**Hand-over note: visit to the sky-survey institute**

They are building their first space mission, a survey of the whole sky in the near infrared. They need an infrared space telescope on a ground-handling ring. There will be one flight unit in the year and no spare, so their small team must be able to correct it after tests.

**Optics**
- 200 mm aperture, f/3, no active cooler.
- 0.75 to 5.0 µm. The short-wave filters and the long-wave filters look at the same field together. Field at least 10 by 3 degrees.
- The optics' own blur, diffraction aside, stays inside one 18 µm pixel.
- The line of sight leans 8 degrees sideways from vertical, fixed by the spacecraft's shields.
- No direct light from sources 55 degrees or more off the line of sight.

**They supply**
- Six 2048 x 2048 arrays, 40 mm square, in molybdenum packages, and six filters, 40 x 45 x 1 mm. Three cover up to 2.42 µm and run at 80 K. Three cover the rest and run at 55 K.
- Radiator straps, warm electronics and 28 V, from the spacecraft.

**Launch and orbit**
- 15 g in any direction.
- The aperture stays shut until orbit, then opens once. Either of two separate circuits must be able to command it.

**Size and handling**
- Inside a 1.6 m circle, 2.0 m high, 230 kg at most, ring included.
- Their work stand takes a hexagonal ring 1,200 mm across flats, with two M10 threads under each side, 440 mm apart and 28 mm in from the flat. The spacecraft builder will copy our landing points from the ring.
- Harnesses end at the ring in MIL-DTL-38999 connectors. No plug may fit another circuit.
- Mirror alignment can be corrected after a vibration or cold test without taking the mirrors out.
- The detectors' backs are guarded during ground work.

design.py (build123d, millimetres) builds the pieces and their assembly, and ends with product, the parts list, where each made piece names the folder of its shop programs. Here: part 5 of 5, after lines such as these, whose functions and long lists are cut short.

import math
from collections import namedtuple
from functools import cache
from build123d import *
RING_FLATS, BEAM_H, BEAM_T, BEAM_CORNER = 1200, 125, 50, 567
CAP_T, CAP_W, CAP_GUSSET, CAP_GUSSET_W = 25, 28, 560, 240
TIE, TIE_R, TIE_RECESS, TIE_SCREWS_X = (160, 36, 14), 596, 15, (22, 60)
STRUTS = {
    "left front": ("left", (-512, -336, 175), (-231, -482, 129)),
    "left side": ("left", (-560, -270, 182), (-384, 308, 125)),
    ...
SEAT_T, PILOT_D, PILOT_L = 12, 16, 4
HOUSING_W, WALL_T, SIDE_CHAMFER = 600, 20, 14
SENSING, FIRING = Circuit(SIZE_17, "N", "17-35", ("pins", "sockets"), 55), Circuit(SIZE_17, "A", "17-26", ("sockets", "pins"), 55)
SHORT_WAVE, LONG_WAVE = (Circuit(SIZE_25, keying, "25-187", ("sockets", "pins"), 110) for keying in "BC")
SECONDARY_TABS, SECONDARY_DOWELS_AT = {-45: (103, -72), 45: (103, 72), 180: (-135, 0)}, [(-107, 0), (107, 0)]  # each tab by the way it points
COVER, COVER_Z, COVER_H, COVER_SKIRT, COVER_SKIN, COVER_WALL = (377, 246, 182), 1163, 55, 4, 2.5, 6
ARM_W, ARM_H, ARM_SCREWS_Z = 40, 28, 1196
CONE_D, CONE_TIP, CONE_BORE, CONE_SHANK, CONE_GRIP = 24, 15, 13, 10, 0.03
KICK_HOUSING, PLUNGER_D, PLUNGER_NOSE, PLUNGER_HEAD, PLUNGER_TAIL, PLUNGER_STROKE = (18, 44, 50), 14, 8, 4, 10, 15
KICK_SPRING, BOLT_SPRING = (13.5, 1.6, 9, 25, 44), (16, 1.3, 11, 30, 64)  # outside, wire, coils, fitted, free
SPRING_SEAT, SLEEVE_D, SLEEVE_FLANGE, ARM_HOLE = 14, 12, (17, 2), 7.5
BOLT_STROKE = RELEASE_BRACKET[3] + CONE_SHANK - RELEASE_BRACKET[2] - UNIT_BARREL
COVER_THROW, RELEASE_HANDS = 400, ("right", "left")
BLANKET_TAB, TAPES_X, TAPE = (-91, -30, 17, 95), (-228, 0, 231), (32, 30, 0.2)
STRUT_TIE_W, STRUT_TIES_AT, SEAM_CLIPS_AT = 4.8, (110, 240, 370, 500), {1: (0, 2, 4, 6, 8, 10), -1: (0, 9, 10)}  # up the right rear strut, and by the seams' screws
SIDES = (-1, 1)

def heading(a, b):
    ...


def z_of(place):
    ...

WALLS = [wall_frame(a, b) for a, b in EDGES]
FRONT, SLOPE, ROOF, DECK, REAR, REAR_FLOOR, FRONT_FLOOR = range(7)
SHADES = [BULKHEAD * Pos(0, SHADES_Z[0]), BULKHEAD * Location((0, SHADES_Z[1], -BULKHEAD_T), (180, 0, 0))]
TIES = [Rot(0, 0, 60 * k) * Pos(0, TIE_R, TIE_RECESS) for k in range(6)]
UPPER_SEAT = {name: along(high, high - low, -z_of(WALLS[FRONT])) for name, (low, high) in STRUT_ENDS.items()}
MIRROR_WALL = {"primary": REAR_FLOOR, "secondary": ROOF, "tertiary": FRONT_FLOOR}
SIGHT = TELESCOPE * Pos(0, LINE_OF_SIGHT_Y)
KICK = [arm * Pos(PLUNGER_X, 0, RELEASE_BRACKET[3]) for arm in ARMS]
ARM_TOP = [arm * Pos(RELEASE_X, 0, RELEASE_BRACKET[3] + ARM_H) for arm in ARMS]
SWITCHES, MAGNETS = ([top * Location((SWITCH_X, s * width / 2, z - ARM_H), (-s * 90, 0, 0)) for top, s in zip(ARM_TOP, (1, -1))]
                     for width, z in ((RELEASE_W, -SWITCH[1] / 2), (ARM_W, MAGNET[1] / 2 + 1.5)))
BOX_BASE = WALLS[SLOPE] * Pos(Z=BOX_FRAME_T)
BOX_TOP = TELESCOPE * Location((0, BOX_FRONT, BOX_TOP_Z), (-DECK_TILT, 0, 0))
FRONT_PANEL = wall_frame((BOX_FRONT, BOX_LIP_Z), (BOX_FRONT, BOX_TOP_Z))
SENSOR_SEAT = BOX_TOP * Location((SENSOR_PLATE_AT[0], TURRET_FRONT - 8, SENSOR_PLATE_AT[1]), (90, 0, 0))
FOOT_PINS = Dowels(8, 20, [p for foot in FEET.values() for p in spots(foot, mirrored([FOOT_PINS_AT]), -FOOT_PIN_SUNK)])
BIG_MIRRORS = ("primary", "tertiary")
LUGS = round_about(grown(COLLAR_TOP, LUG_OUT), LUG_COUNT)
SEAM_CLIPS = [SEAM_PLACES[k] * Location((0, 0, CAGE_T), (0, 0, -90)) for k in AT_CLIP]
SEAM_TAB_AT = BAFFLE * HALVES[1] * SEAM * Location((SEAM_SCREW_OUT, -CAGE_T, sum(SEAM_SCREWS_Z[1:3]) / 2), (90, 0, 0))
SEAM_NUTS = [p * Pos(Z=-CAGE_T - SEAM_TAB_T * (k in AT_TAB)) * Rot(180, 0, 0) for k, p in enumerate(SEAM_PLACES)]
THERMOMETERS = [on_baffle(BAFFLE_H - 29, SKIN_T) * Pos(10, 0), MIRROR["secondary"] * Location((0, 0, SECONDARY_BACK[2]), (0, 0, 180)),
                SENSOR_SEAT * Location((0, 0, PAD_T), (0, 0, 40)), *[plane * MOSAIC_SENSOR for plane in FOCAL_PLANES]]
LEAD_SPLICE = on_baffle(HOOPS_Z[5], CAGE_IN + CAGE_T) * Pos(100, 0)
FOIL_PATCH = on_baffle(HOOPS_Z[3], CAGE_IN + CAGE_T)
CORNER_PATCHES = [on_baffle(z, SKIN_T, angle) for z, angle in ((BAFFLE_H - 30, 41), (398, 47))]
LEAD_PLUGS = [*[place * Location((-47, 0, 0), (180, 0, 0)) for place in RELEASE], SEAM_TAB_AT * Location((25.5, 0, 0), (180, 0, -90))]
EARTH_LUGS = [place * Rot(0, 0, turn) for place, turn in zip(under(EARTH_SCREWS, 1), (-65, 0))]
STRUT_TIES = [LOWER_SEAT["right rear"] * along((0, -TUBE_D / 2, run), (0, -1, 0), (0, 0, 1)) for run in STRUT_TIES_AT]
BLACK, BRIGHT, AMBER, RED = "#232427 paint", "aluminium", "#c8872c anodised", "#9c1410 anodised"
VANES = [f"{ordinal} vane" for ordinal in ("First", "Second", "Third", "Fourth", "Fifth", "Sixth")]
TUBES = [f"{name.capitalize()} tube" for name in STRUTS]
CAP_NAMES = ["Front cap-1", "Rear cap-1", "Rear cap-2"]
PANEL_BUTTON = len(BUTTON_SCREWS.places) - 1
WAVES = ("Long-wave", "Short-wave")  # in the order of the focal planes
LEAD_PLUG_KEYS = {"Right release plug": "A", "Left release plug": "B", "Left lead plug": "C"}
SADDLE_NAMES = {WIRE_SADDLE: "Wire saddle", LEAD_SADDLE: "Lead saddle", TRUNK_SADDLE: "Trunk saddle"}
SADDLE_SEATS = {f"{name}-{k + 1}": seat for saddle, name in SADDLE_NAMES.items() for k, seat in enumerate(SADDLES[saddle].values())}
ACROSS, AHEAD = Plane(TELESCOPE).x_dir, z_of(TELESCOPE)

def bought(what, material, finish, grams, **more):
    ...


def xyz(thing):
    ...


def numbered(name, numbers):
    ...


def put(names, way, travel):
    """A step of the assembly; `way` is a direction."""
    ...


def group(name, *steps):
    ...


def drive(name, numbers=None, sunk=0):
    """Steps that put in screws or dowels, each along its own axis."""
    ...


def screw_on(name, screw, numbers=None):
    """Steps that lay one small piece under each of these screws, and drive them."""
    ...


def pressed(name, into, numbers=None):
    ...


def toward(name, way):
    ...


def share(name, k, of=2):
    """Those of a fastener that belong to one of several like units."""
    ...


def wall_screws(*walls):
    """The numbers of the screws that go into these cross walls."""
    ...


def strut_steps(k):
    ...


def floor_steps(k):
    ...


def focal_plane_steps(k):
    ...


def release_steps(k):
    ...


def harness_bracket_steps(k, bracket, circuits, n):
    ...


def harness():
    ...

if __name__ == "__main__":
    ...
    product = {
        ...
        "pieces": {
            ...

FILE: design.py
            "Cable clip": bought("P-clip 6.8, M3", "aluminium", "#d9b48a paint", 1),
            "Seam clip": bought("P-clip 6.8, M4", "aluminium", "#d9b48a paint", 1),
            **{name: bought(f"bonded tie base {saddle.side} x {saddle.side} with its tie", "PEEK", finish, grams)
               for (saddle, name), finish, grams in zip(SADDLE_NAMES.items(), ("white plastic", BLACK, BLACK), (0.1, 0.4, 1))},
            "Strut tie": bought(f"cable tie {STRUT_TIE_W} x 300", "ETFE", "black plastic", 2),
            "Earth lug": bought("ring terminal M4, 2.5 mm2", "copper", "tin", 2),
            "Thermometer": bought("Cernox resistance thermometer on a tab", "ceramic", "white plastic", 2),
            "Foil patch": bought("aluminium foil tape patch", "aluminium", "white paint", 0.3),
            "Corner patch": bought("aluminium foil tape patch, curved", "aluminium", "white paint", 0.3),
            **{name: bought(f"in-line connector 6-pole 28 V 5 A, mated pair, key {key}", "aluminium", "nickel", 3) for name, key in LEAD_PLUG_KEYS.items()},
            "Lead splice": bought("in-line splice 4-pole in polyimide sleeving", "polyimide", "#d9932f plastic", 1),
            "Tape": bought("polyimide tape patch", "polyimide", "#e8a010 plastic", 0.3),
        },
        "bodies": {
            "frame": [],
            "cover": ["Dust cover-1", *[c for name in ("Cover arm", "Arm shim", "Arm cone", "Switch magnet", "Bolt catcher", "Bolt spring") for c in numbered(name, range(2))],
                      *numbered("Arm screw", range(4)), *numbered("Arm pin", range(4))],
            "right bolt": ["Hold-down bolt-1", "Bolt sleeve-1", "Release coupler-1"],
            "left bolt": ["Hold-down bolt-2", "Bolt sleeve-2", "Release coupler-2"],
            "right plunger": ["Plunger-1"],
            "left plunger": ["Plunger-2"],
        },
        "joins": [
            *[[f"{end} fitting-{k + 1}", f"{tube}-1", "glue"] for k, tube in enumerate(TUBES) for end in ("Lower", "Upper")],
            *[[f"{end} guard-{k + 1}", other, "glue"] for k, tube in enumerate(TUBES) for end in ("Lower", "Upper") for other in (f"{end} fitting-{k + 1}", f"{tube}-1")],
            *pressed("Guide pin", "Front cap-1"), *pressed("Front pin", "Front wall-1"), *pressed("Secondary dowel", "Roof-1"), *pressed("Box dowel", "Box frame-1"),
            *pressed("Rim pin", "Rim ring-1"), *pressed("Arm pin", "Dust cover-1"),
            *[join for k, pin in enumerate(FOOT_PINS.places) for join in pressed("Foot pin", CAP_NAMES[round((heading((0, 0), tuple(pin.position)) + 90) / 120) % 3], [k])],
            *[join for wall, way in (("Left wall-1", -ACROSS), ("Right wall-1", ACROSS), ("Front wall-1", z_of(WALLS[FRONT])))
              for join in pressed("Bracket pin", wall, toward("Bracket pin", way))],
            *[join for name, holders in (("Wall dowel", ("Slope wall-1", "Roof-1")), ("Floor dowel", ("Rear floor-1", "Front floor-1")),
                                         ("Mirror dowel", ("Rear floor-1", "Front floor-1")), ("Cheek dowel", ("Port plate-1", "Dichroic deck-1")),
                                         ("Turret dowel", ("Left cheek-1", "Right cheek-1")), ("Plane dowel", ("Turret-1", "Port plate-1")),
                                         ("Cover pin", numbered("Plane base", range(2))), ("Alignment pin", numbered("Mosaic plate", range(2))))
              for k, holder in enumerate(holders) for join in pressed(name, holder, share(name, k))],
            # Every bond is made on bare, primed metal: the paint is masked there
            *[[f"Baffle skin-{n}", other, "glue"] for n in (1, 2) for other in (f"Rib cage-{n}", "Root ring-1", "Rim ring-1", *[f"{vane}-1" for vane in VANES])],
            *[[f"{one}-{n}", f"{other}-{n}", how] for n in (1, 2) for one, other, how in (
                ("Isolator", "Cold frame", "glue"), ("Heater", "Mosaic plate", "glue"), ("Finger boot", "Plane base", "glue"),
                ("Arm cone", "Cover arm", "press"), ("Switch magnet", "Cover arm", "glue"), ("Separation switch", "Release bracket", "glue"))],
            *[[f"{name}-{k + 1}", f"{WAVES[k // each]} board-1", "solder"] for name, each in (("Socket", 3), ("Flex socket", 3), ("Sensor socket", 1)) for k in range(2 * each)],
            ["Blanket-1", "Front wall-1", "glue"], ["Blanket tab-1", "Front wall-1", "glue"], ["Rear blanket-1", "Rear floor-1", "glue"],
            *[[saddle, host, "glue"] for saddle, (host, _) in SADDLE_SEATS.items()], *[[tie, "Right rear tube-1", "tie"] for tie in numbered("Strut tie", range(len(STRUT_TIES)))],
            ["Mirror boot-1", "Roof-1", "glue"], *[[tape, "Blanket-1", "glue"] for tape in numbered("Tape", range(len(TAPES_X)))],
            *[[f"Thermometer-{k + 1}", seat, "glue"] for k, seat in enumerate(("Baffle skin-1", "Secondary mirror-1", "Sensor plate-1", "Mosaic plate-1", "Mosaic plate-2"))],
            ["Foil patch-1", "Rib cage-1", "glue"], ["Lead splice-1", "Rib cage-1", "glue"], *[[patch, "Baffle skin-1", "glue"] for patch in numbered("Corner patch", range(2))],
            *[[f"{name}-1", seat, "glue"] for name, seat in zip(LEAD_PLUG_KEYS, ("Release bracket-1", "Release bracket-2", "Seam tab-1"))],
            *[[f"{ring} cushion-1", "Dichroic-1", "glue"] for ring in ("Glass", "Retainer")],
        ],
        "joints": [
            {"name": "cover", "type": "slide", "on": "frame", "moves": "cover", "at": xyz(SIGHT * Pos(Z=COVER_Z)), "axis": xyz(AHEAD), "range": [0, COVER_THROW],
             "comes_out": True, "after": {"right bolt": BOLT_STROKE, "left bolt": BOLT_STROKE}},
            *[{"name": f"{hand} bolt", "type": "slide", "on": "cover", "moves": f"{hand} bolt", "at": xyz(ARM_TOP[k]), "axis": xyz(AHEAD), "range": [0, BOLT_STROKE],
               "holds_by": [f"Release unit-{k + 1}", f"Release coupler-{k + 1}"]} for k, hand in enumerate(RELEASE_HANDS)],
            *[{"name": f"{hand} plunger", "type": "slide", "on": "frame", "moves": f"{hand} plunger", "at": xyz(KICK[k]), "axis": xyz(AHEAD), "range": [0, PLUNGER_STROKE]}
              for k, hand in enumerate(RELEASE_HANDS)],
        ],
        "stops": [{"joint": "cover", "at": 0, "between": ["Arm cone-1", "Release bracket-1"]}] + [stop for k, hand in enumerate(RELEASE_HANDS) for stop in (
            {"joint": f"{hand} bolt", "at": 0, "between": [f"Release coupler-{k + 1}", f"Release unit-{k + 1}"]},
            {"joint": f"{hand} bolt", "at": BOLT_STROKE, "between": [f"Release coupler-{k + 1}", f"Cover arm-{k + 1}"]},
            {"joint": f"{hand} plunger", "at": PLUNGER_STROKE, "between": [f"Plunger-{k + 1}", f"Plunger housing-{k + 1}"]})],
        "followers": [{"joint": f"{hand} plunger", "between": [f"Plunger-{k + 1}", f"Cover arm-{k + 1}"], "toward": 1} for k, hand in enumerate(RELEASE_HANDS)],
        "springs": [spring for k, hand in enumerate(RELEASE_HANDS) for spring in (
            {"copy": f"Kick spring-{k + 1}", "from": ["frame", xyz(KICK[k])], "to": [f"{hand} plunger", xyz(KICK[k] * Pos(Z=KICK_SPRING[3]))]},
            {"copy": f"Bolt spring-{k + 1}", "from": ["cover", xyz(ARM_TOP[k] * Pos(Z=-SPRING_SEAT))],
             "to": [f"{hand} bolt", xyz(ARM_TOP[k] * Pos(Z=BOLT_SPRING[3] - SPRING_SEAT))]})],
        # Rails, all from the bus, which holds the readout boards and limits each rail's current, through the four connectors on the ring; nothing is driven, so there is no stop button.
        #   3.3 V, 6 x 10 mA: detectors, each with 49 lines for supplies, biases, clocks and 32 outputs. One unbroken harness to each focal plane, then sockets, bias board and flexes.
        #   28 V, 2 x 30 mA at most: a trim heater on each mosaic plate, held by the four-wire thermometer beside it. The same harnesses, then the board's sensor socket.
        #   28 V, 3 A for 50 ms, behind two inhibits: two initiators in each release unit, either of which frees it. Firing trunk, on connectors with a key and insert of their own, then a six-core lead up each seam of the baffle.
        #   28 V, 2 x 1 mA: a separation switch on each release bracket, which opens when its arm has left. The same trunk and leads.
        #   10 uA, four wires each: thermometers on the baffle, the secondary mirror and the turret. A trunk and connectors of their own, then a lead each.
        #   The green lead earths the housing to the ring across the insulating struts.
        "cables": harness(),
        "order": [
            group("ring", "Ring beam-1", *[put(beam, (0, 0, 1), BEAM_H + 5) for beam in numbered("Ring beam", range(1, 6))],
                  *[put(cap, (0, 0, 1), CAP_T + 5) for cap in CAP_NAMES], *drive("Cap screw"), *drive("Guide pin"),
                  put(numbered("Corner tie", range(len(TIES))), (0, 0, -1), TIE_RECESS + 5), *drive("Tie screw")),
            {"put": ["@ring"]}, put(["Left foot-1", "Right foot-1", "Rear foot-1"], (0, 0, 1), 10), *drive("Foot bolt"), *drive("Foot pin"),
            *harness_bracket_steps(1, "Harness bracket-2", (SENSING, FIRING), 2),
            *harness_bracket_steps(2, "Detector bracket-1", (SHORT_WAVE, LONG_WAVE), 1),
            *[s for k in range(len(STRUTS)) for s in strut_steps(k)],
            floor_steps(0), floor_steps(1),
            group("bulkhead", "Bulkhead-1", *[put(f"Light shade-{k + 1}", shade, 5) for k, shade in enumerate(SHADES)], *drive("Shade screw")),
            group("housing", "Left wall-1",
                  *[put(wall, ACROSS, HOUSING_W) for wall in ("Roof-1", "Front wall-1", "Slope wall-1", "Aperture deck-1", "Rear wall-1", "@bulkhead")],
                  put("Right wall-1", ACROSS, 20), *drive("Wall screw", wall_screws(FRONT, SLOPE, ROOF, DECK, REAR)), *drive("Bulkhead screw"),
                  *drive("Wall dowel", sunk=WALL_T), *drive("Front pin", sunk=WALL_T),
                  put(["Centre pad-1", "Left side pad-1", "Right side pad-1", "Left corner pad-1", "Right corner pad-1"], WALLS[FRONT], 10), *drive("Pad screw"),
                  *screw_on("Button", "Button screw", range(PANEL_BUTTON)), *screw_on("Oval button", "Oval button screw", [0]), *drive("Bracket pin"),
                  put(["Left front bracket-1", "Right front bracket-1"], WALLS[FRONT], 20),
                  put("Left rear bracket-1", -ACROSS, 20), put("Right rear bracket-1", ACROSS, 20), *screw_on("Bracket washer", "Bracket bolt"),
                  *screw_on("Inner washer", "Inner bolt"),
                  # The mirrors go in when every bolt that reaches the cavity is tight and that is cleaned
                  *[put(f"@{name}", WALLS[MIRROR_WALL[name]], 110) for name in BIG_MIRRORS],
                  *drive("Wall screw", wall_screws(REAR_FLOOR, FRONT_FLOOR)), *drive("Floor dowel", sunk=WALL_T),
                  put(["Mirror boot-1", *numbered("Secondary shim", range(len(SECONDARY_TABS)))], WALLS[ROOF], 5),
                  put("Secondary mirror-1", WALLS[ROOF], 60), *drive("Secondary screw"), *drive("Secondary dowel"), put("Thermometer-2", WALLS[ROOF], 5),
                  *harness_bracket_steps(0, "Harness bracket-1", (SENSING, FIRING), 1), *screw_on("Cable clip", "Clip screw"),
                  put("Blanket-1", -AHEAD, 30), put("Blanket tab-1", WALLS[FRONT], 5), put("Rear blanket-1", WALLS[REAR_FLOOR], 5),
                  put(numbered("Tape", range(len(TAPES_X))), WALLS[FRONT], 5)),
            put("@housing", (0, 0, 1), 300),
            *[put(f"Strut cap-{k + 1}", seat, SEAT_T + PILOT_L + 2) for k, seat in enumerate(UPPER_SEAT.values())], *drive("Strut cap screw"), *drive("Strut bolt"),
            *[put(f"Earth lug-{k + 1}", lug, 5) for k, lug in enumerate(EARTH_LUGS)], *drive("Earth screw"),
            group("glass", "Dichroic-1", put("Glass cushion-1", -z_of(BOX_TOP), 5), put("Retainer cushion-1", BOX_TOP, 5)),
            group("dichroic", "Dichroic deck-1", put("Dichroic cell-1", BOX_TOP, 5), *drive("Cell screw"),
                  put("@glass", BOX_TOP, 10), put("Dichroic retainer-1", BOX_TOP, 10), *drive("Retainer screw")),
            group("box", "Box frame-1", *drive("Box dowel"), put(["Left cheek-1", "Right cheek-1"], BOX_BASE, 10), *drive("Footing screw"),
                  *[put(part, BOX_TOP, 250) for part in ("Port plate-1", "Rear panel-1", "@dichroic")], put("Front panel-1", FRONT_PANEL, 20), *drive("Cheek screw"),
                  put(numbered("Button", range(PANEL_BUTTON, PANEL_BUTTON + 3)), FRONT_PANEL, 5), *drive("Button screw", [PANEL_BUTTON]), *drive("Land screw"), *drive("Cheek dowel"),
                  *screw_on("Oval button", "Oval button screw", [1, 2]), *screw_on("Panel tab", "Panel tab screw"),
                  put("Turret-1", BOX_TOP, 30), *drive("Turret screw"), *drive("Turret dowel"),
                  put("Sensor plate-1", SENSOR_SEAT, 5), *drive("Sensor screw"), put("Thermometer-3", SENSOR_SEAT, 5), *focal_plane_steps(0), *focal_plane_steps(1)),
            put("@box", BOX_BASE, 30), *drive("Frame screw"),
            put("Collar-1", AHEAD, 20), *drive("Collar screw"),
            *[group(f"baffle half {n}", f"Baffle skin-{n}", put(f"Rib cage-{n}", (0, 2 * n - 3, 0), 250)) for n in (1, 2)],
            group("baffle", "Root ring-1", put("Aperture plate-1", AHEAD, 10), *drive("Aperture screw"),
                  put("@baffle half 1", (0, -1, 0), 260), put([f"{vane}-1" for vane in VANES], (0, 1, 0), 260), put("@baffle half 2", (0, 1, 0), 260),
                  put("Seam tab-1", SEAM_TAB_AT, 5), put(numbered("Seam clip", range(len(SEAM_CLIPS))), SEAM_CLIPS[0], 5),
                  *drive("Seam screw"), *drive("Tab screw"), put(numbered("Seam nut", range(len(SEAM_NUTS))), SEAM_NUTS[0], 10),
                  *drive("Root screw"), put("Rim ring-1", AHEAD, 15), put("Lead splice-1", LEAD_SPLICE, 5),
                  put("Thermometer-1", THERMOMETERS[0], 5), put("Foil patch-1", FOIL_PATCH, 5), put("Left lead plug-1", LEAD_PLUGS[2], 5),
                  *[put(f"Corner patch-{k + 1}", place, 5) for k, place in enumerate(CORNER_PATCHES)]),
            put("@baffle", AHEAD, 20),
            *[{"put": numbered("Lug screw", [k for k, lug in enumerate(LUGS) if s * lug.position.X > 0]), "path": [xyz(AHEAD * 30), xyz(ACROSS * s * 400)]} for s in SIDES],
            *release_steps(0), *release_steps(1),
            *[group(f"arm {k + 1}", f"Cover arm-{k + 1}", put(f"Arm cone-{k + 1}", -AHEAD, CONE_SHANK + 2), put(f"Switch magnet-{k + 1}", MAGNETS[k], 5)) for k in range(2)],
            # The cover is centred on the rim and each arm bolted into its cup; only then are the two shimmed, screwed and pinned together
            put("Dust cover-1", AHEAD, 20), *[put(f"@arm {k + 1}", AHEAD, 60) for k in range(2)],
            put(numbered("Bolt spring", range(2)), AHEAD, 25), put(numbered("Bolt sleeve", range(2)), AHEAD, 35), *drive("Hold-down bolt"),
            put(numbered("Arm shim", range(2)), AHEAD, ARM_W + 5), *drive("Arm screw"), *drive("Arm pin", sunk=ARM_W),
            put(numbered("Bolt catcher", range(2)), AHEAD, 40),
            *[put(saddle, place, 5) for saddle, (_, place) in SADDLE_SEATS.items()], {"put": numbered("Strut tie", range(len(STRUT_TIES))), "in_place": "tied"},
        ],
        "show": [
            {"move": {"right bolt": BOLT_STROKE, "left bolt": BOLT_STROKE}, "seconds": 1},
            {"move": {"cover": PLUNGER_STROKE}, "seconds": 1},
            {"move": {"cover": COVER_THROW}, "seconds": 4, "steady": True},
        ],
        "spec": {"grams": 190000, "volts": 28, "hot": {"Heater-1": -218, "Heater-2": -193}},
    }
